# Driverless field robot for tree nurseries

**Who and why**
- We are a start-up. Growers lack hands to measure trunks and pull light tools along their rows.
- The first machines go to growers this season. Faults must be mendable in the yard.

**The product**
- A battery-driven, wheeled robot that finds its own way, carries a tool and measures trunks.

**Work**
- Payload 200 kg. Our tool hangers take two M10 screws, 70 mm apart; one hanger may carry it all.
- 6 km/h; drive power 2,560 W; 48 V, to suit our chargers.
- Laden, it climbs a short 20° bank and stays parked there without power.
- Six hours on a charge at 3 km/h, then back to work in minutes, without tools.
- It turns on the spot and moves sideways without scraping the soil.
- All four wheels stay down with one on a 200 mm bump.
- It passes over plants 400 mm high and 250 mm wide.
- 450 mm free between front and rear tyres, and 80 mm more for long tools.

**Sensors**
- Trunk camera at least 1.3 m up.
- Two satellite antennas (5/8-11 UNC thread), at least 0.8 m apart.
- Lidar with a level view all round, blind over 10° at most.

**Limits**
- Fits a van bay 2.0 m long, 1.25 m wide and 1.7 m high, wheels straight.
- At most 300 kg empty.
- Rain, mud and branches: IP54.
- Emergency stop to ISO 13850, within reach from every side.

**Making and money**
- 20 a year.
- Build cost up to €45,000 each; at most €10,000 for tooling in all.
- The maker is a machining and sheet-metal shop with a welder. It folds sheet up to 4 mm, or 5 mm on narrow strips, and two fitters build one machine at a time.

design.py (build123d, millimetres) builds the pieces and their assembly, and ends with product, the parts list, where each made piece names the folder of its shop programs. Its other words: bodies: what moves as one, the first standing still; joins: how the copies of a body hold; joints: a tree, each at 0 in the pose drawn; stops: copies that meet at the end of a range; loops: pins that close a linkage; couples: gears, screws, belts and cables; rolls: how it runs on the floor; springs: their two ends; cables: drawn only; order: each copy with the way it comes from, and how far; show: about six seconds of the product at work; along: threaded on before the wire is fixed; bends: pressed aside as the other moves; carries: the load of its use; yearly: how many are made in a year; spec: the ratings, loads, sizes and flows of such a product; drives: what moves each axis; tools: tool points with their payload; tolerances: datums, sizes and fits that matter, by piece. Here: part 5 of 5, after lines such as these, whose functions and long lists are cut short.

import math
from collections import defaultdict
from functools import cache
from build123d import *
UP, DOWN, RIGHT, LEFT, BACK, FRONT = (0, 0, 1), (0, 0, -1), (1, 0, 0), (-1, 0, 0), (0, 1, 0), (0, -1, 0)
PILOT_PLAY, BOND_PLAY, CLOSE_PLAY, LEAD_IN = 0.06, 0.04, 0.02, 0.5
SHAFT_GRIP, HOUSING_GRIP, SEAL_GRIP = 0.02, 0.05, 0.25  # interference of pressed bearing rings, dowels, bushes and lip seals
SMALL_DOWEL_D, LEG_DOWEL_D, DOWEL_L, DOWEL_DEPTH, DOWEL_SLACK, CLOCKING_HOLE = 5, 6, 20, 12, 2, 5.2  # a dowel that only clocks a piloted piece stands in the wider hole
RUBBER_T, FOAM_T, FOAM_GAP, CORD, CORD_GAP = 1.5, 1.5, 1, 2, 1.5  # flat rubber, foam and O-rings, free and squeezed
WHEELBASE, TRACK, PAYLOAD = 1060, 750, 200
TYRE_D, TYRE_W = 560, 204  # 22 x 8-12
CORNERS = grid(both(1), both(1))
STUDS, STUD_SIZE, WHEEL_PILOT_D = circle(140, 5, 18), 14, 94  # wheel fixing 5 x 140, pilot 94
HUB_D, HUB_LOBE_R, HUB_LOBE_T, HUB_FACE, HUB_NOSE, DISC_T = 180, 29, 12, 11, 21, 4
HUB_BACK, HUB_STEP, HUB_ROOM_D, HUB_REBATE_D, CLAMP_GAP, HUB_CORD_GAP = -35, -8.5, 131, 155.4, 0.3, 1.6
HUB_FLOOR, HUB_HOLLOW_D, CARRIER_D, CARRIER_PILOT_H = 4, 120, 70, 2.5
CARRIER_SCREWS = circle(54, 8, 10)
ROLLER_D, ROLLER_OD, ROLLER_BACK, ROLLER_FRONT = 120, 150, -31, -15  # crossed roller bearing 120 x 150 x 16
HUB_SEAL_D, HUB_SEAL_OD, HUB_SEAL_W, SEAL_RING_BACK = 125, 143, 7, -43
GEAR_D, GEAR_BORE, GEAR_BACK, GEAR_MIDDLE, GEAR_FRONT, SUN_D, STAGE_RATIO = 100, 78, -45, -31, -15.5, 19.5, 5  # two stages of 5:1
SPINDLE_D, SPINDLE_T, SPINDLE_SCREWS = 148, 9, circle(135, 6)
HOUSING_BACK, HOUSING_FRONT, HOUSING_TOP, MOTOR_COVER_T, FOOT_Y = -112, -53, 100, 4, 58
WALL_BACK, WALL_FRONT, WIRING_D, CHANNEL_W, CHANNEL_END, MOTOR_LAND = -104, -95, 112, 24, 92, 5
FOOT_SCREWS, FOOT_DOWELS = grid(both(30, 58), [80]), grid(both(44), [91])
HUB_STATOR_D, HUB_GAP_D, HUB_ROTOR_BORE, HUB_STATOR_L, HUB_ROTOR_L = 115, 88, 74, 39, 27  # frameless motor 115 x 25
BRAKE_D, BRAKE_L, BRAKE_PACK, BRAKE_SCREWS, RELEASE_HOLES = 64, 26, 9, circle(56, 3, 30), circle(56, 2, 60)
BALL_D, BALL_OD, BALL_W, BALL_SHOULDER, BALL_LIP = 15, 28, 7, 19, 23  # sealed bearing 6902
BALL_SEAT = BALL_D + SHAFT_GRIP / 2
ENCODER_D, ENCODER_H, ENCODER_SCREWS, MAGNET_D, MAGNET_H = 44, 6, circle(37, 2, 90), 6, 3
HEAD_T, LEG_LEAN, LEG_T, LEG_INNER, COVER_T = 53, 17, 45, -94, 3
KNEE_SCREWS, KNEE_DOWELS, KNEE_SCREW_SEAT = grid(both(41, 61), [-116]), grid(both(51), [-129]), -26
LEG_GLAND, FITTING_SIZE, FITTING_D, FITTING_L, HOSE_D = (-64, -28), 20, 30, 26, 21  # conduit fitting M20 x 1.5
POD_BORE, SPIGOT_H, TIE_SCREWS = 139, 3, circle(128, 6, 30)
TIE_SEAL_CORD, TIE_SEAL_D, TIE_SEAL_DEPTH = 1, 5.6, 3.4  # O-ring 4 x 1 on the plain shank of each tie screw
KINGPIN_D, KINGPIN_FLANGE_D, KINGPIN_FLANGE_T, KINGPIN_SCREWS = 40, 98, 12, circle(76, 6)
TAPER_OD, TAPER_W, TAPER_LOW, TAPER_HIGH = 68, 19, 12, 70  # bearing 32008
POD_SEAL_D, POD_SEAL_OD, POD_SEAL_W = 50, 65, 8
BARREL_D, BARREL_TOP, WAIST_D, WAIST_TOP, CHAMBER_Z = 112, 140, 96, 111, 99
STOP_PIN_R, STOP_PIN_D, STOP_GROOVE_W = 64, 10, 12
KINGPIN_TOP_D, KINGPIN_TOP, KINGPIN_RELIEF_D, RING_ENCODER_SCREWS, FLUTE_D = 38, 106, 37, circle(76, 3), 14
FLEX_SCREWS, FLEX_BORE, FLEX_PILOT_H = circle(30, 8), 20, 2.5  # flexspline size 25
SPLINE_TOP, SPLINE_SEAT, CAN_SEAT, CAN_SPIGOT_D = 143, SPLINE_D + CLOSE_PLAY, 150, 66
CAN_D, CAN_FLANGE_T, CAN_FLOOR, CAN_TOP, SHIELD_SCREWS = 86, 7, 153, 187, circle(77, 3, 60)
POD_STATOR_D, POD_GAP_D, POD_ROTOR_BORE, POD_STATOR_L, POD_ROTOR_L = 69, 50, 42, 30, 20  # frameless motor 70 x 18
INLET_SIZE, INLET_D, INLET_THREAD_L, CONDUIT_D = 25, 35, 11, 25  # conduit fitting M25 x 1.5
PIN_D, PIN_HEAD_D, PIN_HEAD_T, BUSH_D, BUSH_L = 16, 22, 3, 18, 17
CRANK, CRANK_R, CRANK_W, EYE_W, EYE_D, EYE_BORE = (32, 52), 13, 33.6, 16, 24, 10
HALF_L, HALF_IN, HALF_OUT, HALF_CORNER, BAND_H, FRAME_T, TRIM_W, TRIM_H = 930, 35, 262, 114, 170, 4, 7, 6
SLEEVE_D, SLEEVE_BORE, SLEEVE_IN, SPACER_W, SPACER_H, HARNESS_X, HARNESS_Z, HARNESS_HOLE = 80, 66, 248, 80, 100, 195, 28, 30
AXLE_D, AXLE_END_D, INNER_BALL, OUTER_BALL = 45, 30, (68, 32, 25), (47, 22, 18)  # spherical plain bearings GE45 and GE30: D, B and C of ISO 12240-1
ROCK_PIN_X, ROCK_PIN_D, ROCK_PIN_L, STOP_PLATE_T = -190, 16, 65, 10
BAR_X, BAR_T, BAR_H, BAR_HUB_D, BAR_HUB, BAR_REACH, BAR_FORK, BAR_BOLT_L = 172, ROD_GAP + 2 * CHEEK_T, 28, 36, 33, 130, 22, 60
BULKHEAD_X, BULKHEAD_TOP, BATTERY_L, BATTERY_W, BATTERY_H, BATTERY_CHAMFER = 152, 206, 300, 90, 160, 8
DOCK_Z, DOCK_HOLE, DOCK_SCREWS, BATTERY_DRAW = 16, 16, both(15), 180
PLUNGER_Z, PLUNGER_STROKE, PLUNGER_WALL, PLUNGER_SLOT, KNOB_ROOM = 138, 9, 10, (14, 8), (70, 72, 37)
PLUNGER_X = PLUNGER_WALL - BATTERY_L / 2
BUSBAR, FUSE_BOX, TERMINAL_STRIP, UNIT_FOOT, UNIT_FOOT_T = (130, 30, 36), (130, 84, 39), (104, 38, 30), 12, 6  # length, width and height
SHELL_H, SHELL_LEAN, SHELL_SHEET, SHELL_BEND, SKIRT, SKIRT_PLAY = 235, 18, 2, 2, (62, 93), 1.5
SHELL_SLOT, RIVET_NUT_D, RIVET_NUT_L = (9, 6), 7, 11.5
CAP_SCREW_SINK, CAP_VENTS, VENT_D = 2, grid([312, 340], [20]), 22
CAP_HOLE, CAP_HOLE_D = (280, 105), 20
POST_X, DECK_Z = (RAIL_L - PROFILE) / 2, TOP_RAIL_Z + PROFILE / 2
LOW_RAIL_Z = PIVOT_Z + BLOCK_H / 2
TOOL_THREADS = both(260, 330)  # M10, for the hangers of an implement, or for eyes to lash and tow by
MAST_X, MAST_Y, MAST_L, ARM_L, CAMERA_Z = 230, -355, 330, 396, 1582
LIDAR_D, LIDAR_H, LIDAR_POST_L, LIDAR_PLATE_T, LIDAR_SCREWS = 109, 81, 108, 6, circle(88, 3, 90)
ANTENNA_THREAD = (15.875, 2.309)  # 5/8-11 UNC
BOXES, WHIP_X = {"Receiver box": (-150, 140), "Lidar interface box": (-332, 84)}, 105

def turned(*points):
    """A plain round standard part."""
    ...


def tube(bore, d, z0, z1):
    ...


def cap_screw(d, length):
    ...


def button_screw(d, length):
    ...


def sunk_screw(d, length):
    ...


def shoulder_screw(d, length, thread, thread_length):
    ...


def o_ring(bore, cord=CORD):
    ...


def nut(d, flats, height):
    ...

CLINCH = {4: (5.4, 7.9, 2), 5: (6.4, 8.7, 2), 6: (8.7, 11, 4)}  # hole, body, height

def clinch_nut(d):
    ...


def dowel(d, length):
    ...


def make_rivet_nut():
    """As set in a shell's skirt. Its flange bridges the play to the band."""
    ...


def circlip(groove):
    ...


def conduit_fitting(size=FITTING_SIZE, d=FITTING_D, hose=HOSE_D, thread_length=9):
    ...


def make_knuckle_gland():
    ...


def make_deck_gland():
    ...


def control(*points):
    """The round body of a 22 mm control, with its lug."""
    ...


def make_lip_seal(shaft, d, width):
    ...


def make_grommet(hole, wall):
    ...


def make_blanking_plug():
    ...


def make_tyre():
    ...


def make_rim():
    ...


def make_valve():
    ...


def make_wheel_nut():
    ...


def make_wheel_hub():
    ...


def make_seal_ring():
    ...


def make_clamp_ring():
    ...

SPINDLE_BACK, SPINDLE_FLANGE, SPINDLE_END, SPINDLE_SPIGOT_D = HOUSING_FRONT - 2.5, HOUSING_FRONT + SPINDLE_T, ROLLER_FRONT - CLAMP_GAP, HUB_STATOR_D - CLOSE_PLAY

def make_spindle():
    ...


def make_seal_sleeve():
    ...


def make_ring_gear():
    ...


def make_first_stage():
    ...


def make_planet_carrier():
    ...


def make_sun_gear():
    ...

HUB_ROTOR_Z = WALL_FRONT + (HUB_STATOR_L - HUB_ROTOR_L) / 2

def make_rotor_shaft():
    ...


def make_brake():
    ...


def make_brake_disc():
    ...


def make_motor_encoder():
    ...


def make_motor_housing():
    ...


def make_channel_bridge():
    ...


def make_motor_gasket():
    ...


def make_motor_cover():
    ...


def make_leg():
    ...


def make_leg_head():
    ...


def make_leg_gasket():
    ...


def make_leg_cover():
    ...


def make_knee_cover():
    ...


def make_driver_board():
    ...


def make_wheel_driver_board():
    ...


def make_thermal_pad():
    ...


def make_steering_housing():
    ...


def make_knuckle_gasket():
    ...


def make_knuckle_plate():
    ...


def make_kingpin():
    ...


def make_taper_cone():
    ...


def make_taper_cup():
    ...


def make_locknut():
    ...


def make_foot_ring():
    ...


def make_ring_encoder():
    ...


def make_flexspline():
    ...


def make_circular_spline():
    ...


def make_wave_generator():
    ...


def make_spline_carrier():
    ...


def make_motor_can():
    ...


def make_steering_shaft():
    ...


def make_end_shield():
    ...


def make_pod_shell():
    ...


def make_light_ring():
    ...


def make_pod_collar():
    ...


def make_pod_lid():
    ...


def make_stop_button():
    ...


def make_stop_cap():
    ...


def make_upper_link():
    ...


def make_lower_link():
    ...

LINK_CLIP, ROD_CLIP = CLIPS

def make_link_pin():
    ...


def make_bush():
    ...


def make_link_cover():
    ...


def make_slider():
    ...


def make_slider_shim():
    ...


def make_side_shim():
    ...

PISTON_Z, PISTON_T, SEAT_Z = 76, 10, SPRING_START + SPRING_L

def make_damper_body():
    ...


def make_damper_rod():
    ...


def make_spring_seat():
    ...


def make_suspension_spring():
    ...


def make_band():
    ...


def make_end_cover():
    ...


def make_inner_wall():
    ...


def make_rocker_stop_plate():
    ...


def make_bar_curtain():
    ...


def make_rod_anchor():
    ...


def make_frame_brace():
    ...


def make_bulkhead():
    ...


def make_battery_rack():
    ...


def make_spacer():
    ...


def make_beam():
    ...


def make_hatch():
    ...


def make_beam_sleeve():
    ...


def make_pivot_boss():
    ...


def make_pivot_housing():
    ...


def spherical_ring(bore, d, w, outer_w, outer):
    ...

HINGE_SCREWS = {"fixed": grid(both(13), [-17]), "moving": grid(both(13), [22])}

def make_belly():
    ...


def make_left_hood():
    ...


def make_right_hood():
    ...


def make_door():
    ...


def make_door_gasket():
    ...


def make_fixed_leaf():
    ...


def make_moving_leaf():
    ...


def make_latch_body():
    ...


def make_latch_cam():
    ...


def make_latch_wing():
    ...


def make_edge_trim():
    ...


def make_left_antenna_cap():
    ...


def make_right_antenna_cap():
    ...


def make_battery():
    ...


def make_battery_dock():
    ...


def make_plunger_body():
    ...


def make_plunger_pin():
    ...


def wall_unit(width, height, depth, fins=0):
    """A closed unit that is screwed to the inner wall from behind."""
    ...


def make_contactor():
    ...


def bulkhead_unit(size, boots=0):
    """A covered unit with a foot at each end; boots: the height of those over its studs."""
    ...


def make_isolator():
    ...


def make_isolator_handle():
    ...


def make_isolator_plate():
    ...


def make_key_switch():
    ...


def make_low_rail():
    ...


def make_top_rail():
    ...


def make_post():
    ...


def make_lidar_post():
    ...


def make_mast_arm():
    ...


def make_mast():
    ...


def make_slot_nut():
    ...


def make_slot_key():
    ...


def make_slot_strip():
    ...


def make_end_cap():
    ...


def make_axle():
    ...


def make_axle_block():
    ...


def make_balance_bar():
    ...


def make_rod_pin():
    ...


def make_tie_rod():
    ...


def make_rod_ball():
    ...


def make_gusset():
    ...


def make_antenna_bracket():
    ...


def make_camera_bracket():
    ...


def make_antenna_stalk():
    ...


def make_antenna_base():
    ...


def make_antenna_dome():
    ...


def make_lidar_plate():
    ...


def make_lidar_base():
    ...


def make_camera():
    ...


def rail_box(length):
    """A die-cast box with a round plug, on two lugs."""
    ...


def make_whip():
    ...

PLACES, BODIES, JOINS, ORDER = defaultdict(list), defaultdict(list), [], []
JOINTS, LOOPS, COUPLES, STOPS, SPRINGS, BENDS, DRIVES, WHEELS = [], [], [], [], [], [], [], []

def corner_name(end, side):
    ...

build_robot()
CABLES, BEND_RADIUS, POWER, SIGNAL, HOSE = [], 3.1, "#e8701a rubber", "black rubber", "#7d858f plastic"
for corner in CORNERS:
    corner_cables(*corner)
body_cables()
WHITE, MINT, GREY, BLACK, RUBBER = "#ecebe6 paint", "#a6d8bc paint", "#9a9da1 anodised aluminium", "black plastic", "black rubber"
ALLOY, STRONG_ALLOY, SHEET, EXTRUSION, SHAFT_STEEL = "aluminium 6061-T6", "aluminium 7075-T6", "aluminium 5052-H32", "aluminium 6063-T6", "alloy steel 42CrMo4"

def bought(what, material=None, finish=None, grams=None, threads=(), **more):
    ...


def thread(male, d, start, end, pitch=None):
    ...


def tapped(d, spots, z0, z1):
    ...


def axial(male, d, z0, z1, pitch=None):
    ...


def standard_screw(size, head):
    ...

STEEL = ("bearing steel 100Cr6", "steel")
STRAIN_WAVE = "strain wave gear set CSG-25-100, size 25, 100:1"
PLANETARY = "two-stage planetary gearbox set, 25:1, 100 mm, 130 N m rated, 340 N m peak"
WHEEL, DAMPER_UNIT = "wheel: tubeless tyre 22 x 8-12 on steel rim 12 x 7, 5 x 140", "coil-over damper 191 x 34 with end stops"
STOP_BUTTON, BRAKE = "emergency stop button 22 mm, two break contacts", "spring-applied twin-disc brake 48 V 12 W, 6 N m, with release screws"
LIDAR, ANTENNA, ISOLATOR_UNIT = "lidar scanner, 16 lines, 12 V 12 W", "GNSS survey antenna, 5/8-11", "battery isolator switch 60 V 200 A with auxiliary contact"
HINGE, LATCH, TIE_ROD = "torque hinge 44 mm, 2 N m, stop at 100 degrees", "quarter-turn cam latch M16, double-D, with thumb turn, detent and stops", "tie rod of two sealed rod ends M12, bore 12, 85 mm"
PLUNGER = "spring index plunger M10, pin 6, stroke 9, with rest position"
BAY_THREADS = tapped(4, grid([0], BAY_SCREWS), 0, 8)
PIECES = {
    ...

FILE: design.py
    "First planet stage": bought(PLANETARY, *STEEL, 300), "Planet carrier": bought(PLANETARY, *STEEL, 720, tapped(8, CARRIER_SCREWS, HUB_FLOOR, HUB_FLOOR - 18)),
    "Flexspline": bought(STRAIN_WAVE, *STEEL, 80), "Circular spline": bought(STRAIN_WAVE, *STEEL, 180), "Wave generator": bought(STRAIN_WAVE, *STEEL, 160),
    "Brake": bought(BRAKE, "mild steel S235", "zinc steel", 440, tapped(4, BRAKE_SCREWS, 0, 10)), "Brake disc": bought(BRAKE, "phenolic laminate", "dark grey plastic", 40),
    "Hub bearing inner ring": bought("crossed roller bearing RB12016, 120 x 150 x 16", *STEEL, 340), "Hub bearing outer ring": bought("crossed roller bearing RB12016, 120 x 150 x 16", *STEEL, 380),
    "Rotor bearing inner ring": bought("BEARING 6902"), "Rotor bearing outer ring": bought("BEARING 6902"),
    "Kingpin bearing cone": bought("tapered roller bearing 32008, 40 x 68 x 19", *STEEL, 170), "Kingpin bearing cup": bought("tapered roller bearing 32008, 40 x 68 x 19", *STEEL, 100),
    "Inner pivot bearing ball": bought("spherical plain bearing GE45-UK-2RS, 45 x 68 x 32", *STEEL, 200), "Inner pivot bearing ring": bought("spherical plain bearing GE45-UK-2RS, 45 x 68 x 32", *STEEL, 220),
    "Outer pivot bearing ball": bought("spherical plain bearing GE30-UK-2RS, 30 x 47 x 22", *STEEL, 75), "Outer pivot bearing ring": bought("spherical plain bearing GE30-UK-2RS, 30 x 47 x 22", *STEEL, 85),
    "Kingpin locknut, thread lock": bought("locknut KM 8, M40 x 1.5", "steel C45", "steel", 80, axial(False, KINGPIN_D, 0, 9, 1.5)),
    "Hub seal": bought("double-lip shaft seal 125 x 143 x 7", "rubber NBR", "black rubber", 45), "Kingpin seal": bought("double-lip shaft seal 50 x 65 x 8", "rubber NBR", "black rubber", 18),
    "Hub O-ring": bought(f"ORING {ROLLER_OD}x{CORD}", "rubber NBR", RUBBER), "Pod O-ring": bought(f"ORING {POD_BORE + 1}x{CORD}", "rubber EPDM", RUBBER),
    "Screw O-ring": bought(f"ORING 4x{TIE_SEAL_CORD}", "rubber EPDM", RUBBER),
    "Motor encoder": bought("magnetic on-axis absolute encoder, 14 bit, 3.3 V", "PBT-GF30", BLACK, 12), "Encoder magnet": bought("MAGNET 6x3"),
    "Kingpin encoder": bought("absolute ring encoder 84 x 38, 17 bit, 3.3 V", "PBT-GF30", BLACK, 25), "Kingpin encoder ring": bought("absolute ring encoder 84 x 38, 17 bit, 3.3 V", "PBT-GF30", BLACK, 12),
    "Thermal pad": bought("self-adhesive thermal pad 60 x 20 x 1", "rubber", "grey rubber", 3), "LED strip": bought("flexible LED strip 48 V 3 W, green", "PET", "#5df0a5 plastic", 12),
    "Stop button": bought(STOP_BUTTON, "PA6-GF30", "#f2c200 plastic", 55, axial(True, 22, 0, -14, 1)), "Stop button cap": bought(STOP_BUTTON, "PA6-GF30", "#d1261c plastic", 8),
    "Panel nut": bought("panel nut M22 x 1", "PA6-GF30", BLACK, 4, axial(False, 22, 0, 6, 1)), "M16 locknut": bought("thin locknut M16 x 1.5", "stainless steel 304", "stainless steel", 3.5, axial(False, 16, 0, 4, 1.5)),
    "Conduit fitting": bought("conduit fitting and cable gland M20 x 1.5, IP68", "PA6", "#b9bdc1 plastic", 14, axial(True, FITTING_SIZE, 0, -9)),
    "Knuckle gland": bought("conduit fitting and cable gland M25 x 1.5 with a five-hole sealing insert, IP68", "PA6", "#b9bdc1 plastic", 21, axial(True, INLET_SIZE, 0, -INLET_THREAD_L)),
    "Cap vent": bought("self-adhesive membrane vent 22, IP67", "PA6", BLACK, 1.5), "Slot strip": bought("cover strip for profile slot 8", "rubber EPDM", RUBBER, 35),
    "Blanking plug": bought("blanking plug M20 x 1.5 with membrane vent", "PA6", "#d5d7d6 plastic", 5, axial(True, FITTING_SIZE, 0, -9)),
    "M20 locknut": bought("gland locknut M20 x 1.5", "PA6", "#b9bdc1 plastic", 2, axial(False, FITTING_SIZE, 0, 5)), "M25 locknut": bought("gland locknut M25 x 1.5", "PA6", "#b9bdc1 plastic", 3, axial(False, INLET_SIZE, 0, 6)),
    "Hood grommet": bought("membrane grommet for a 20 mm hole in 2 mm sheet", "rubber EPDM", "black rubber", 1.5),
    "Grommet": bought("membrane grommet for a 30 mm hole in 4 mm sheet", "rubber EPDM", "black rubber", 2.5), "Deck gland": bought("cable gland M20 x 1.5 with a three-hole insert, IP68", "PA6", BLACK, 11, axial(True, FITTING_SIZE, 0, -9)),
    "Link bush": bought("flanged polymer bush 16 x 18 x 17", "acetal (POM)", "dark grey plastic", 2), "Circlip": bought(f"DIN6799 {LINK_CLIP}"), "Rod clip": bought(f"DIN6799 {ROD_CLIP}"),
    "Damper body": bought(DAMPER_UNIT, STRONG_ALLOY, "black anodised aluminium", 190), "Damper rod": bought(DAMPER_UNIT, "hardened shaft steel", "chrome", 150, axial(True, 30, SEAT_Z + 10, SEAT_Z - 4, 1.5)),
    "Spring seat": bought(DAMPER_UNIT, STRONG_ALLOY, "black anodised aluminium", 22, axial(False, 30, SEAT_Z, SEAT_Z + 8, 1.5)),
    "Damper bolt, thread lock": bought("short-thread shoulder screw 10 x 25, M8 x 8.5, 12.9", SHAFT_STEEL, "zinc flake steel", 28, axial(True, 8, -25, -33.5)),
    "Balance bar bolt, thread lock": bought("shoulder screw ISO 7379, 16 x 60, M12, 12.9", SHAFT_STEEL, "zinc flake steel", 145, axial(True, 12, -BAR_BOLT_L, -BAR_BOLT_L - 18)),
    "Steering stop pin": bought("ISO2338 10x20"), "Rocker stop pin": bought(f"ISO2338 {ROCK_PIN_D}x{ROCK_PIN_L}"),
    **{f"Dowel {d}": bought(f"ISO2338 {d}x{DOWEL_L}") for d in (SMALL_DOWEL_D, LEG_DOWEL_D)},
    "Axle washer": bought("washer 13 x 37 x 4", "stainless steel 304", "stainless steel", 30),
    "Tie rod": bought(TIE_ROD, "stainless steel 304", "stainless steel", 170), "Tie rod ball": bought(TIE_ROD, *STEEL, 26),
    "M5 rivet nut": bought("flat-head rivet nut M5, flange 11 x 1.5", "stainless steel 304", "stainless steel", 2.5, axial(False, 5, -4, -RIVET_NUT_L), set=True),
    "Slot key": bought("anti-twist key for profile slot 8", "stainless steel 304", "stainless steel", 10), **{f"M{d} clinch nut": bought(f"CLINCH M{d}") for d in CLINCH},
    "Slot nut": bought("slot nut 8, M6", "stainless steel 304", "stainless steel", 13, axial(False, 6, -3, -11)),
    "Gusset": bought("die-cast corner bracket 38 x 38", "aluminium A380", "#55585c paint", 36), "End cap": bought("profile end cap 40 x 40", "PA6-GF30", BLACK, 7),
    "Edge trim": bought("edge seal 7 x 6, joined to a ring", "rubber EPDM", "black rubber", 72), "Door gasket": bought("self-adhesive EPDM foam tape 9 x 3", "foam", "black rubber", 6),
    "Hinge fixed leaf": bought(HINGE, "zinc", WHITE, 45, tapped(4, HINGE_SCREWS["fixed"], 0, 7.5)), "Hinge moving leaf": bought(HINGE, "zinc", WHITE, 45, tapped(4, HINGE_SCREWS["moving"], 4, 11.5)),
    "Latch body": bought(LATCH, "stainless steel 304", "stainless steel", 13, axial(True, 16, 0, -10, 1.5)), "Latch cam": bought(LATCH, "stainless steel 304", "stainless steel", 16),
    "Latch wing": bought(LATCH, "stainless steel 304", "stainless steel", 3),
    "Battery module": bought("lithium-ion battery 48 V 24 Ah, for parallel use: protection, fuse, thermistor, precharging output switch with enable pin, CAN", "aluminium 6063-T6", "#2b2d30 paint", 7500,
                             [thread(False, 10, (PLUNGER_X, 0, PLUNGER_Z), (-BATTERY_L / 2, 0, PLUNGER_Z))]),
    "Battery dock": bought("blind-mate battery socket 60 V 60 A with four signal pins, its contacts floating 2 mm each way", "PBT-GF30 V0", BLACK, 60, [thread(False, 4, (BULKHEAD_X, y, DOCK_Z), (BULKHEAD_X - 10, y, DOCK_Z)) for y in DOCK_SCREWS]),
    "Plunger body": bought(PLUNGER, "stainless steel 304", "stainless steel", 13, axial(True, 10, 0, -PLUNGER_WALL)), "Plunger pin": bought(PLUNGER, "stainless steel 304", BLACK, 14),
    "Busbar": bought("covered busbar 60 V 150 A, four M6 studs", "PBT-GF30 V0", BLACK, 120),
    "Fuse box": bought("covered fuse box 58 V 100 A: two buses on M6 studs, eight blade fuses, minus bar", "PBT-GF30 V0", "dark grey plastic", 250),
    "Terminal strip": bought("terminal strip 60 V 13 A, 22 spring terminals for four wires each, on fixing flanges", "PA6 V0", "grey plastic", 80),
    "Contactor": bought("DC contactor 60 V 150 A, coil 24 V 4 W, with precharge, auxiliary make contact and mirror contact", "PBT-GF30 V0", BLACK, 380, BAY_THREADS),
    "Converter 24 V": bought("DC converter 48 V to 24 V, 50 W, IP67", ALLOY, "aluminium", 520, BAY_THREADS), "Converter 12 V": bought("DC converter 48 V to 12 V, 150 W, IP67", ALLOY, "aluminium", 520, BAY_THREADS),
    "Computer": bought("fanless computer 12 V 60 W, IP65, with CAN and inertial sensor", ALLOY, "black anodised aluminium", 1400, BAY_THREADS),
    "Router": bought("mobile and Wi-Fi router with Ethernet switch, 12 V 8 W, IP65", ALLOY, "aluminium", 450, BAY_THREADS),
    "Radio stop receiver": bought("safety radio stop receiver 24 V 2 W, two channels, IP65", "PC", "#f2c200 plastic", 300, BAY_THREADS),
    "Safety controller": bought("safety controller 24 V 3 W, PL e, IP67: two-channel input with cross-short test, monitored start, two outputs 2 A with feedback", "PBT-GF30 V0", "#f2c200 plastic", 380, BAY_THREADS),
    "Brake chopper": bought("brake chopper with resistor for a 48 V bus, on at 57 V, 30 A for 5 s, IP65", ALLOY, "aluminium", 450, BAY_THREADS),
    "Radio antenna": bought("self-adhesive radio antenna, 50 x 30", "ASA", BLACK, 45), "Puck antenna": bought("self-adhesive puck antenna, 60 x 12", "ASA", BLACK, 40),
    "Isolator": bought(ISOLATOR_UNIT, "PBT-GF30 V0", BLACK, 190, axial(True, 22, 0, 8, 1)), "Isolator plate": bought(ISOLATOR_UNIT, "PBT-GF30 V0", BLACK, 35, axial(False, 22, 0, 8, 1)),
    "Isolator handle": bought(ISOLATOR_UNIT, "PA6-GF30", "#c8202a plastic", 25),
    "Key switch": bought("key switch 22 mm, 24 V", "PA6-GF30", BLACK, 45, axial(True, 22, 0, -14, 1)), "Start button": bought("push button 22 mm, 24 V, two make contacts", "PA6-GF30", "#12a07a plastic", 25, axial(True, 22, 0, -14, 1)),
    "Lidar base": bought(LIDAR, ALLOY, "aluminium", 350, tapped(4, LIDAR_SCREWS, 0, 8)), "Lidar window": bought(LIDAR, "PC", "#12405e plastic", 400), "Lidar top": bought(LIDAR, ALLOY, "aluminium", 120),
    "GNSS antenna base": bought(ANTENNA, ALLOY, "#26282b paint", 280, axial(False, ANTENNA_THREAD[0], 0, 21, ANTENNA_THREAD[1])), "GNSS antenna dome": bought(ANTENNA, "ASA", "white plastic", 100),
    "Stereo camera": bought("stereo depth camera, USB, 5 V 2 W, IP66", ALLOY, "#26282b paint", 230, axial(False, 6, 0, 10)),
    "Receiver box": bought("dual-antenna RTK GNSS receiver, 12 V 3 W, IP67", ALLOY, "#1d1f24 paint", 520), "Lidar interface box": bought("lidar interface box, 12 V, IP67", ALLOY, "#1d1f24 paint", 300),
    "Whip antenna": bought("whip antenna for correction data, M6 stud", "stainless steel 304", BLACK, 20, axial(True, 6, 0, -11)),
    **{piece: standard_screw(*piece.split()[:2]) for piece in PLACES if " screw" in piece},
}


def round_fit(d, z, size, **more):
    """A round seat on the piece's own axis."""
    return {"at": [0, 0, z], "d": d, "size": size, "ra": 0.8} | more


def dowel_hole(spot, z):
    return {"at": [*spot, z], "d": LEG_DOWEL_D + CLOSE_PLAY, "size": "H7", "position": 0.05}


def ring_face(d, z, place):
    """A flat face, named by a diameter on it, whose height from the datum is held."""
    return {"at": [0, d / 2, z], "place": place}


def drawing(datum, *features):
    return {"general": "ISO 2768-mK", "datums": [list(datum)], "features": list(features)}


TOLERANCES = {
    "Wheel hub": drawing(
        (ROLLER_OD / 2 - 3, 0, ROLLER_FRONT), round_fit(ROLLER_OD + 0.03, ROLLER_FRONT - 8, "H7"), round_fit(CARRIER_D + CLOSE_PLAY, HUB_FLOOR - 1, "H7", position=0.03), ring_face(HUB_D - 5, HUB_BACK, 0.03)),
    "Seal ring": drawing(
        (ROLLER_OD / 2 - 3, 0, ROLLER_BACK), round_fit(ROLLER_OD - PILOT_PLAY, ROLLER_BACK - 2, "h7"), round_fit(HUB_SEAL_OD, SEAL_RING_BACK + 3, "H8", position=0.08), ring_face(HUB_D - 5, HUB_BACK - CLAMP_GAP, 0.03)),
    "Seal sleeve": drawing(
        (0, HUB_SEAL_D / 2 - 1.5, ROLLER_BACK), round_fit(ROLLER_D + BOND_PLAY, SEAL_RING_BACK + 3, "H7"), round_fit(HUB_SEAL_D, SEAL_RING_BACK + 5, "h8", position=0.04, ra=0.4),
        ring_face(HUB_SEAL_D - 2, SPINDLE_FLANGE, 0.02)),
    "Rotor shaft": drawing(
        (0, BALL_SHOULDER / 2 - 0.5, WALL_FRONT), round_fit(BALL_SEAT, WALL_FRONT - 3, "h5"), round_fit(BALL_SEAT, SPINDLE_BACK + 3, "h5", position=0.02),
        round_fit(HUB_ROTOR_BORE - PILOT_PLAY, HUB_ROTOR_Z + 10, "h7", position=0.05)),
    "Steering housing": drawing(
        (0, BARREL_D / 2 - 2, BARREL_TOP), round_fit(SPLINE_SEAT, BARREL_TOP - 5, "H7"), round_fit(TAPER_OD - HOUSING_GRIP, TAPER_HIGH + 5, "H7", position=0.025),
        round_fit(TAPER_OD - HOUSING_GRIP, TAPER_LOW + 5, "H7", position=0.04)),
    "Kingpin": drawing((KINGPIN_FLANGE_D / 2 - 3, 0, -KINGPIN_FLANGE_T), round_fit(KINGPIN_D + SHAFT_GRIP, TAPER_HIGH, "h6"), round_fit(FLEX_BORE - CLOSE_PLAY, KINGPIN_TOP + 1, "h6", position=0.02)),
    "Spline carrier": drawing((0, BARREL_D / 2 - 2, BARREL_TOP), round_fit(SPLINE_SEAT, BARREL_TOP + 2, "H7"), round_fit(CAN_SPIGOT_D, CAN_SEAT - 3, "H7", position=0.03)),
    "Motor can": drawing((0, BARREL_D / 2 - 2, CAN_SEAT), round_fit(CAN_SPIGOT_D - CLOSE_PLAY, CAN_SEAT - 3, "h6"), round_fit(BALL_OD, CAN_FLOOR - 3, "H7", position=0.03)),
    "Spindle": drawing(
        (0, SPINDLE_D / 2 - 2, HOUSING_FRONT), round_fit(ROLLER_D, ROLLER_BACK + 8, "h6"), round_fit(GEAR_D + PILOT_PLAY, GEAR_MIDDLE, "H7", position=0.03), round_fit(BALL_OD, SPINDLE_BACK + 3, "H7", position=0.04),
        round_fit(SPINDLE_SPIGOT_D, HOUSING_FRONT - 1, "h6", position=0.04), ring_face(HUB_SEAL_D, SPINDLE_FLANGE, 0.03), ring_face(ROLLER_D - 2.5, SPINDLE_END, 0.03)),
    "Leg head": drawing((0, 0, -HEAD_T), dowel_hole(KNEE_DOWELS[0], 5 - HEAD_T)),
    "Motor housing": drawing(
        (0, HOUSING_TOP - 2, HOUSING_BACK), round_fit(HUB_STATOR_D, HOUSING_FRONT - 10, "H7"), round_fit(BALL_OD, WALL_FRONT - 3, "H7", position=0.03), dowel_hole(FOOT_DOWELS[0], HOUSING_BACK + 5)),
}


def copies(piece, shape):
    return [place * shape for place in PLACES[piece]]


if __name__ == "__main__":
    assembly = Compound(children=[
        *copies("Wheel hub", make_wheel_hub()),  # Wheel hub
        *copies("Seal ring", make_seal_ring()),  # Seal ring
        *copies("Clamp ring", make_clamp_ring()),  # Clamp ring
        *copies("Spindle", make_spindle()),  # Spindle
        *copies("Rotor shaft", make_rotor_shaft()),  # Rotor shaft
        *copies("Motor housing", make_motor_housing()),  # Motor housing
        *copies("Motor cover", make_motor_cover()),  # Motor cover
        *copies("Motor gasket", make_motor_gasket()),  # Motor gasket
        *copies("Knuckle gasket", make_knuckle_gasket()),  # Knuckle gasket
        *copies("Leg gasket", make_leg_gasket()),  # Leg gasket
        *copies("Bar curtain", make_bar_curtain()),  # Bar curtain
        *copies("Leg", make_leg()),  # Leg
        *copies("Leg head", make_leg_head()),  # Leg head
        *copies("Leg cover", make_leg_cover()),  # Leg cover
        *copies("Knee cover", make_knee_cover()),  # Knee cover
        *copies("Steering housing", make_steering_housing()),  # Steering housing
        *copies("Knuckle plate", make_knuckle_plate()),  # Knuckle plate
        *copies("Foot ring", make_foot_ring()),  # Foot ring
        *copies("Kingpin", make_kingpin()),  # Kingpin
        *copies("Motor can", make_motor_can()),  # Motor can
        *copies("Steering shaft", make_steering_shaft()),  # Steering shaft
        *copies("End shield", make_end_shield()),  # End shield
        *copies("Pod shell", make_pod_shell()),  # Pod shell
        *copies("Light ring", make_light_ring()),  # Light ring
        *copies("Pod collar", make_pod_collar()),  # Pod collar
        *copies("Pod lid", make_pod_lid()),  # Pod lid
        *copies("Upper link", make_upper_link()),  # Upper link
        *copies("Lower link", make_lower_link()),  # Lower link
        *copies("Slider", make_slider()),  # Slider
        *copies("Link pin", make_link_pin()),  # Link pin
        *copies("Link cover", make_link_cover()),  # Link cover
        *copies("Suspension spring", make_suspension_spring()),  # Suspension spring
        *copies("Band", make_band()),  # Band
        *copies("Inner wall", make_inner_wall()),  # Inner wall
        *copies("Bulkhead", make_bulkhead()),  # Bulkhead
        *copies("Battery rack", make_battery_rack()),  # Battery rack
        *copies("Spacer", make_spacer()),  # Spacer
        *copies("Rocker stop plate", make_rocker_stop_plate()),  # Rocker stop plate
        *copies("Rod anchor", make_rod_anchor()),  # Rod anchor
        *copies("Beam", make_beam()),  # Beam
        *copies("Beam sleeve", make_beam_sleeve()),  # Beam sleeve
        *copies("Hatch", make_hatch()),  # Hatch
        *copies("Pivot boss", make_pivot_boss()),  # Pivot boss
        *copies("Pivot housing", make_pivot_housing()),  # Pivot housing
        *copies("Left hood", make_left_hood()),  # Left hood
        *copies("Right hood", make_right_hood()),  # Right hood
        *copies("Belly", make_belly()),  # Belly
        *copies("Door", make_door()),  # Door
        *copies("Left antenna cap", make_left_antenna_cap()),  # Left antenna cap
        *copies("Right antenna cap", make_right_antenna_cap()),  # Right antenna cap
        *copies("Spline carrier", make_spline_carrier()),  # Spline carrier
        *copies("Driver board", make_driver_board()),  # Driver board
        *copies("Wheel driver board", make_wheel_driver_board()),  # Wheel driver board
        *copies("Axle", make_axle()),  # Axle
        *copies("Axle block", make_axle_block()),  # Axle block
        *copies("Balance bar", make_balance_bar()),  # Balance bar
        *copies("Low rail", make_low_rail()),  # Low rail
        *copies("Top rail", make_top_rail()),  # Top rail
        *copies("Post", make_post()),  # Post
        *copies("Lidar post", make_lidar_post()),  # Lidar post
        *copies("Mast arm", make_mast_arm()),  # Mast arm
        *copies("Mast", make_mast()),  # Mast
        *copies("Antenna bracket", make_antenna_bracket()),  # Antenna bracket
        *copies("Camera bracket", make_camera_bracket()),  # Camera bracket
        *copies("Lidar plate", make_lidar_plate()),  # Lidar plate
        *copies("Antenna stalk", make_antenna_stalk()),  # Antenna stalk
        *copies("Slider shim", make_slider_shim()),  # Slider shim
        *copies("End cover", make_end_cover()),  # End cover
        *copies("Side shim", make_side_shim()),  # Side shim
        *copies("Channel bridge", make_channel_bridge()),  # Channel bridge
        *copies("Rod pin", make_rod_pin()),  # Rod pin
        *copies("Seal sleeve", make_seal_sleeve()),  # Seal sleeve
        *copies("Frame brace", make_frame_brace()),  # Frame brace
        *copies("Tyre", make_tyre()),  # Tyre
        *copies("Rim", make_rim()),  # Rim
        *copies("Valve", make_valve()),  # Valve
        *copies("Wheel stud, thread lock", dowel(STUD_SIZE, 42)),  # Wheel stud, thread lock
        *copies("Wheel nut", make_wheel_nut()),  # Wheel nut

        *copies("Hub stator", tube(HUB_GAP_D, HUB_STATOR_D - PILOT_PLAY, 0, HUB_STATOR_L)),  # Hub stator
        *copies("Hub rotor", tube(HUB_ROTOR_BORE, HUB_GAP_D - 1, 0, HUB_ROTOR_L)),  # Hub rotor
        *copies("Steering stator", tube(POD_GAP_D, POD_STATOR_D, 0, POD_STATOR_L)),  # Steering stator
        *copies("Steering rotor", tube(POD_ROTOR_BORE, POD_GAP_D - 1, 0, POD_ROTOR_L)),  # Steering rotor
        *copies("Ring gear", make_ring_gear()),  # Ring gear
        *copies("Sun gear", make_sun_gear()),  # Sun gear
        *copies("First planet stage", make_first_stage()),  # First planet stage
        *copies("Planet carrier", make_planet_carrier()),  # Planet carrier
        *copies("Flexspline", make_flexspline()),  # Flexspline
        *copies("Circular spline", make_circular_spline()),  # Circular spline
        *copies("Wave generator", make_wave_generator()),  # Wave generator
        *copies("Brake", make_brake()),  # Brake
        *copies("Brake disc", make_brake_disc()),  # Brake disc
        *copies("Hub bearing inner ring", tube(ROLLER_D, 134.8, 0, ROLLER_FRONT - ROLLER_BACK)),  # Hub bearing inner ring
        *copies("Hub bearing outer ring", tube(135.2, ROLLER_OD, 0, ROLLER_FRONT - ROLLER_BACK)),  # Hub bearing outer ring
        *copies("Rotor bearing inner ring", tube(BALL_D, 19.2, 0, BALL_W)),  # Rotor bearing inner ring
        *copies("Rotor bearing outer ring", tube(19.6, BALL_OD, 0, BALL_W)),  # Rotor bearing outer ring
        *copies("Kingpin bearing cone", make_taper_cone()),  # Kingpin bearing cone
        *copies("Kingpin bearing cup", make_taper_cup()),  # Kingpin bearing cup
        *copies("Inner pivot bearing ball", spherical_ring(AXLE_D, *INNER_BALL, outer=False)),  # Inner pivot bearing ball
        *copies("Inner pivot bearing ring", spherical_ring(AXLE_D, *INNER_BALL, outer=True)),  # Inner pivot bearing ring
        *copies("Outer pivot bearing ball", spherical_ring(AXLE_END_D, *OUTER_BALL, outer=False)),  # Outer pivot bearing ball
        *copies("Outer pivot bearing ring", spherical_ring(AXLE_END_D, *OUTER_BALL, outer=True)),  # Outer pivot bearing ring
        *copies("Kingpin locknut, thread lock", make_locknut()),  # Kingpin locknut, thread lock
        *copies("Hub seal", make_lip_seal(HUB_SEAL_D, HUB_SEAL_OD, HUB_SEAL_W)),  # Hub seal
        *copies("Kingpin seal", make_lip_seal(POD_SEAL_D, POD_SEAL_OD, POD_SEAL_W)),  # Kingpin seal
        *copies("Hub O-ring", o_ring(ROLLER_OD)),  # Hub O-ring
        *copies("Pod O-ring", o_ring(POD_BORE + 1)),  # Pod O-ring
        *copies("Screw O-ring", o_ring(4, TIE_SEAL_CORD)),  # Screw O-ring
        *copies("Motor encoder", make_motor_encoder()),  # Motor encoder
        *copies("Encoder magnet", turned((0, 0), (MAGNET_D, 0), (MAGNET_D, MAGNET_H), (0, MAGNET_H))),  # Encoder magnet
        *copies("Kingpin encoder", make_ring_encoder()),  # Kingpin encoder
        *copies("Kingpin encoder ring", tube(KINGPIN_TOP_D + 0.04, 56, 0, 6)),  # Kingpin encoder ring
        *copies("Thermal pad", make_thermal_pad()),  # Thermal pad
        *copies("LED strip", tube(POD_BORE - 4, POD_BORE - 0.04, 0, 10)),  # LED strip
        *copies("Stop button", make_stop_button()),  # Stop button
        *copies("Stop button cap", make_stop_cap()),  # Stop button cap
        *copies("Panel nut", nut(22, 27, 6)),  # Panel nut
        *copies("M16 locknut", nut(16, 19, 4)),  # M16 locknut
        *copies("Conduit fitting", conduit_fitting()),  # Conduit fitting
        *copies("Knuckle gland", make_knuckle_gland()),  # Knuckle gland
        *copies("Cap vent", turned((0, 0), (VENT_D, 0), (VENT_D, 2.5, 1), (0, 2.5))),  # Cap vent
        *copies("Slot strip", make_slot_strip()),  # Slot strip
        *copies("Blanking plug", make_blanking_plug()),  # Blanking plug
        *copies("M20 locknut", nut(FITTING_SIZE, 24, 5)),  # M20 locknut
        *copies("M25 locknut", nut(INLET_SIZE, 32, 6)),  # M25 locknut
        *copies("Hood grommet", make_grommet(CAP_HOLE_D, SHELL_SHEET)),  # Hood grommet
        *copies("Grommet", make_grommet(HARNESS_HOLE, FRAME_T)),  # Grommet
        *copies("Deck gland", make_deck_gland()),  # Deck gland
        *copies("Link bush", make_bush()),  # Link bush
        *copies("Circlip", circlip(LINK_CLIP)),  # Circlip
        *copies("Rod clip", circlip(ROD_CLIP)),  # Rod clip
        *copies("Damper body", make_damper_body()),  # Damper body
        *copies("Damper rod", make_damper_rod()),  # Damper rod
        *copies("Spring seat", make_spring_seat()),  # Spring seat
        *copies("Damper bolt, thread lock", shoulder_screw(EYE_BORE, 25, 8, 8.5)),  # Damper bolt, thread lock
        *copies("Balance bar bolt, thread lock", shoulder_screw(PIN_D, BAR_BOLT_L, 12, 18)),  # Balance bar bolt, thread lock
        *copies("Steering stop pin", dowel(STOP_PIN_D, 20)),  # Steering stop pin
        *copies("Rocker stop pin", dowel(ROCK_PIN_D, ROCK_PIN_L)),  # Rocker stop pin
        *copies("Dowel 5", dowel(SMALL_DOWEL_D, DOWEL_L)),  # Dowel 5
        *copies("Dowel 6", dowel(LEG_DOWEL_D, DOWEL_L)),  # Dowel 6
        *copies("Axle washer", tube(13, 37, 0, 4)),  # Axle washer
        *copies("Tie rod", make_tie_rod()),  # Tie rod
        *copies("Tie rod ball", make_rod_ball()),  # Tie rod ball
        *copies("Slot key", make_slot_key()),  # Slot key
        *copies("M4 clinch nut", clinch_nut(4)),  # M4 clinch nut
        *copies("M5 clinch nut", clinch_nut(5)),  # M5 clinch nut
        *copies("M6 clinch nut", clinch_nut(6)),  # M6 clinch nut
        *copies("M5 rivet nut", make_rivet_nut()),  # M5 rivet nut
        *copies("Slot nut", make_slot_nut()),  # Slot nut
        *copies("Gusset", make_gusset()),  # Gusset
        *copies("End cap", make_end_cap()),  # End cap
        *copies("Edge trim", make_edge_trim()),  # Edge trim
        *copies("Door gasket", make_door_gasket()),  # Door gasket
        *copies("Hinge fixed leaf", make_fixed_leaf()),  # Hinge fixed leaf
        *copies("Hinge moving leaf", make_moving_leaf()),  # Hinge moving leaf
        *copies("Latch body", make_latch_body()),  # Latch body
        *copies("Latch cam", make_latch_cam()),  # Latch cam
        *copies("Latch wing", make_latch_wing()),  # Latch wing
        *copies("Battery module", make_battery()),  # Battery module
        *copies("Battery dock", make_battery_dock()),  # Battery dock
        *copies("Plunger body", make_plunger_body()),  # Plunger body
        *copies("Plunger pin", make_plunger_pin()),  # Plunger pin
        *copies("Busbar", bulkhead_unit(BUSBAR, boots=12)),  # Busbar
        *copies("Fuse box", bulkhead_unit(FUSE_BOX)),  # Fuse box
        *copies("Terminal strip", bulkhead_unit(TERMINAL_STRIP)),  # Terminal strip
        *copies("Contactor", make_contactor()),  # Contactor
        *copies("Converter 24 V", wall_unit(74, 100, 36, fins=7)),  # Converter 24 V
        *copies("Converter 12 V", wall_unit(74, 100, 36, fins=7)),  # Converter 12 V
        *copies("Computer", wall_unit(110, 110, 72, fins=11)),  # Computer
        *copies("Router", wall_unit(95, 115, 44)),  # Router
        *copies("Radio stop receiver", wall_unit(80, 100, 40)),  # Radio stop receiver
        *copies("Safety controller", wall_unit(90, 100, 36)),  # Safety controller
        *copies("Brake chopper", wall_unit(70, 110, 40, fins=6)),  # Brake chopper
        *copies("Radio antenna", turned((0, 0), (46, 0), (46, 30, 8), (0, 30))),  # Radio antenna
        *copies("Puck antenna", turned((0, 0), (60, 0), (60, 12, 3), (0, 12))),  # Puck antenna
        *copies("Isolator", make_isolator()),  # Isolator
        *copies("Isolator plate", make_isolator_plate()),  # Isolator plate
        *copies("Isolator handle", make_isolator_handle()),  # Isolator handle
        *copies("Key switch", make_key_switch()),  # Key switch
        *copies("Start button", control((0, -30), (22, -30), (22, 0), (30, 0), (30, 6, 2), (0, 6))),  # Start button
        *copies("Lidar base", make_lidar_base()),  # Lidar base
        *copies("Lidar window", turned((0, 18), (LIDAR_D - 2, 18), (LIDAR_D - 2, LIDAR_H - 19), (0, LIDAR_H - 19))),  # Lidar window
        *copies("Lidar top", turned((0, LIDAR_H - 19), (LIDAR_D, LIDAR_H - 19), (LIDAR_D, LIDAR_H, 3), (0, LIDAR_H))),  # Lidar top
        *copies("GNSS antenna base", make_antenna_base()),  # GNSS antenna base
        *copies("GNSS antenna dome", make_antenna_dome()),  # GNSS antenna dome
        *copies("Stereo camera", make_camera()),  # Stereo camera
        *copies("Receiver box", rail_box(BOXES["Receiver box"][1])),  # Receiver box
        *copies("Lidar interface box", rail_box(BOXES["Lidar interface box"][1])),  # Lidar interface box
        *copies("Whip antenna", make_whip()),  # Whip antenna
        *copies("M8x45 cap screw, thread lock", cap_screw(8, 45)),  # M8x45 cap screw, thread lock
        *copies("M10x50 cap screw, thread lock", cap_screw(10, 50)),  # M10x50 cap screw, thread lock
        *copies("M8x35 cap screw, thread lock", cap_screw(8, 35)),  # M8x35 cap screw, thread lock
        *copies("M6x16 button screw, thread lock", button_screw(6, 16)),  # M6x16 button screw, thread lock
        *copies("M8x25 cap screw, thread lock", cap_screw(8, 25)),  # M8x25 cap screw, thread lock
        *copies("M5x30 cap screw, thread lock", cap_screw(5, 30)),  # M5x30 cap screw, thread lock
        *copies("M4x10 button screw, locking patch", button_screw(4, 10)),  # M4x10 button screw, locking patch
        *copies("M12x25 cap screw, thread lock", cap_screw(12, 25)),  # M12x25 cap screw, thread lock
        *copies("M6x25 cap screw, thread lock", cap_screw(6, 25)),  # M6x25 cap screw, thread lock
        *copies("M5x16 button screw, thread lock", button_screw(5, 16)),  # M5x16 button screw, thread lock
        *copies("M4x50 cap screw, thread lock", cap_screw(4, 50)),  # M4x50 cap screw, thread lock
        *copies("M4x8 button screw, thread lock", button_screw(4, 8)),  # M4x8 button screw, thread lock
        *copies("M5x10 button screw, thread lock", button_screw(5, 10)),  # M5x10 button screw, thread lock
        *copies("M8x25 countersunk screw, thread lock", sunk_screw(8, 25)),  # M8x25 countersunk screw, thread lock
        *copies("M4x12 button screw, thread lock", button_screw(4, 12)),  # M4x12 button screw, thread lock
        *copies("M6x12 button screw, thread lock", button_screw(6, 12)),  # M6x12 button screw, thread lock
        *copies("M8x16 button screw, thread lock", button_screw(8, 16)),  # M8x16 button screw, thread lock
        *copies("M8x20 button screw, thread lock", button_screw(8, 20)),  # M8x20 button screw, thread lock
        *copies("M5x16 cap screw, thread lock", cap_screw(5, 16)),  # M5x16 cap screw, thread lock
        *copies("M3x8 button screw, thread lock", button_screw(3, 8)),  # M3x8 button screw, thread lock
        *copies("M6x16 cap screw, thread lock", cap_screw(6, 16)),  # M6x16 cap screw, thread lock
        *copies("M4x16 cap screw, thread lock", cap_screw(4, 16)),  # M4x16 cap screw, thread lock
        *copies("M4x55 countersunk screw, locking patch", sunk_screw(4, 55)),  # M4x55 countersunk screw, locking patch
        *copies("M4x10 countersunk screw, thread lock", sunk_screw(4, 10)),  # M4x10 countersunk screw, thread lock
        *copies("M10x40 cap screw, thread lock", cap_screw(10, 40)),  # M10x40 cap screw, thread lock
        *copies("M10x45 cap screw, thread lock", cap_screw(10, 45)),  # M10x45 cap screw, thread lock
        *copies("M6x35 cap screw, thread lock", cap_screw(6, 35)),  # M6x35 cap screw, thread lock
        *copies("M5x16 countersunk screw, thread lock", sunk_screw(5, 16)),  # M5x16 countersunk screw, thread lock
        *copies("M5x6 button screw, thread lock", button_screw(5, 6)),  # M5x6 button screw, thread lock
    ])


def steering(front_left, front_right, rear_left, rear_right):
    return {f"{corner_name(end, side)} steering": angle for (end, side), angle in zip(CORNERS, (front_left, front_right, rear_left, rear_right))}


SPIN = round(math.degrees(math.atan2(WHEELBASE, TRACK)))

product = {
    "name": "Autonomous agricultural field robot",
    "yearly": 20,
    "pieces": PIECES,
    "bodies": BODIES,
    "joins": JOINS,
    "joints": JOINTS,
    "loops": LOOPS,
    "couples": COUPLES,
    "stops": STOPS,
    "springs": SPRINGS,
    "bends": BENDS,
    "drives": DRIVES,
    "rolls": {"along": [1, 0, 0], "wheels": WHEELS},
    "tools": [{"on": "Low rail-1", "at": [0, 0, LOW_RAIL_Z], "payload_kg": PAYLOAD}],
    "carries": [{"on": ["Low rail-1"], "newtons": round(9.81 * PAYLOAD)}],
    "cables": CABLES,
    "tolerances": TOLERANCES,
    "order": ORDER,
    "show": [
        {"move": {"roll": 700}, "seconds": 1.5},
        {"move": steering(-SPIN, SPIN, SPIN, -SPIN), "seconds": 0.8},
        {"move": steering(90, 90, 90, 90), "seconds": 1.6},
        {"move": steering(0, 0, 0, 0), "seconds": 1},
        {"move": {"roll": 0}, "seconds": 1.5}],
    "spec": {
        "grams": 230000,
        "size": [WHEELBASE + TYRE_D, TRACK + TYRE_W, DECK_Z + MAST_L],
        "volts": 48, "watts": 2560, "ip": 54, "run_hours": 6, "use": "vehicle, outdoor, wet",
        "loads": [{"joint": "front left wheel", "newton_metres": 320}, {"joint": "front left steering", "newton_metres": 150},
                  {"on": "Low rail-1", "newtons": round(9.81 * PAYLOAD), "way": list(DOWN), "at": [sum(TOOL_THREADS[::2]) / 2, 0, LOW_RAIL_Z]}]},  # the payload on one pair of tool threads
}
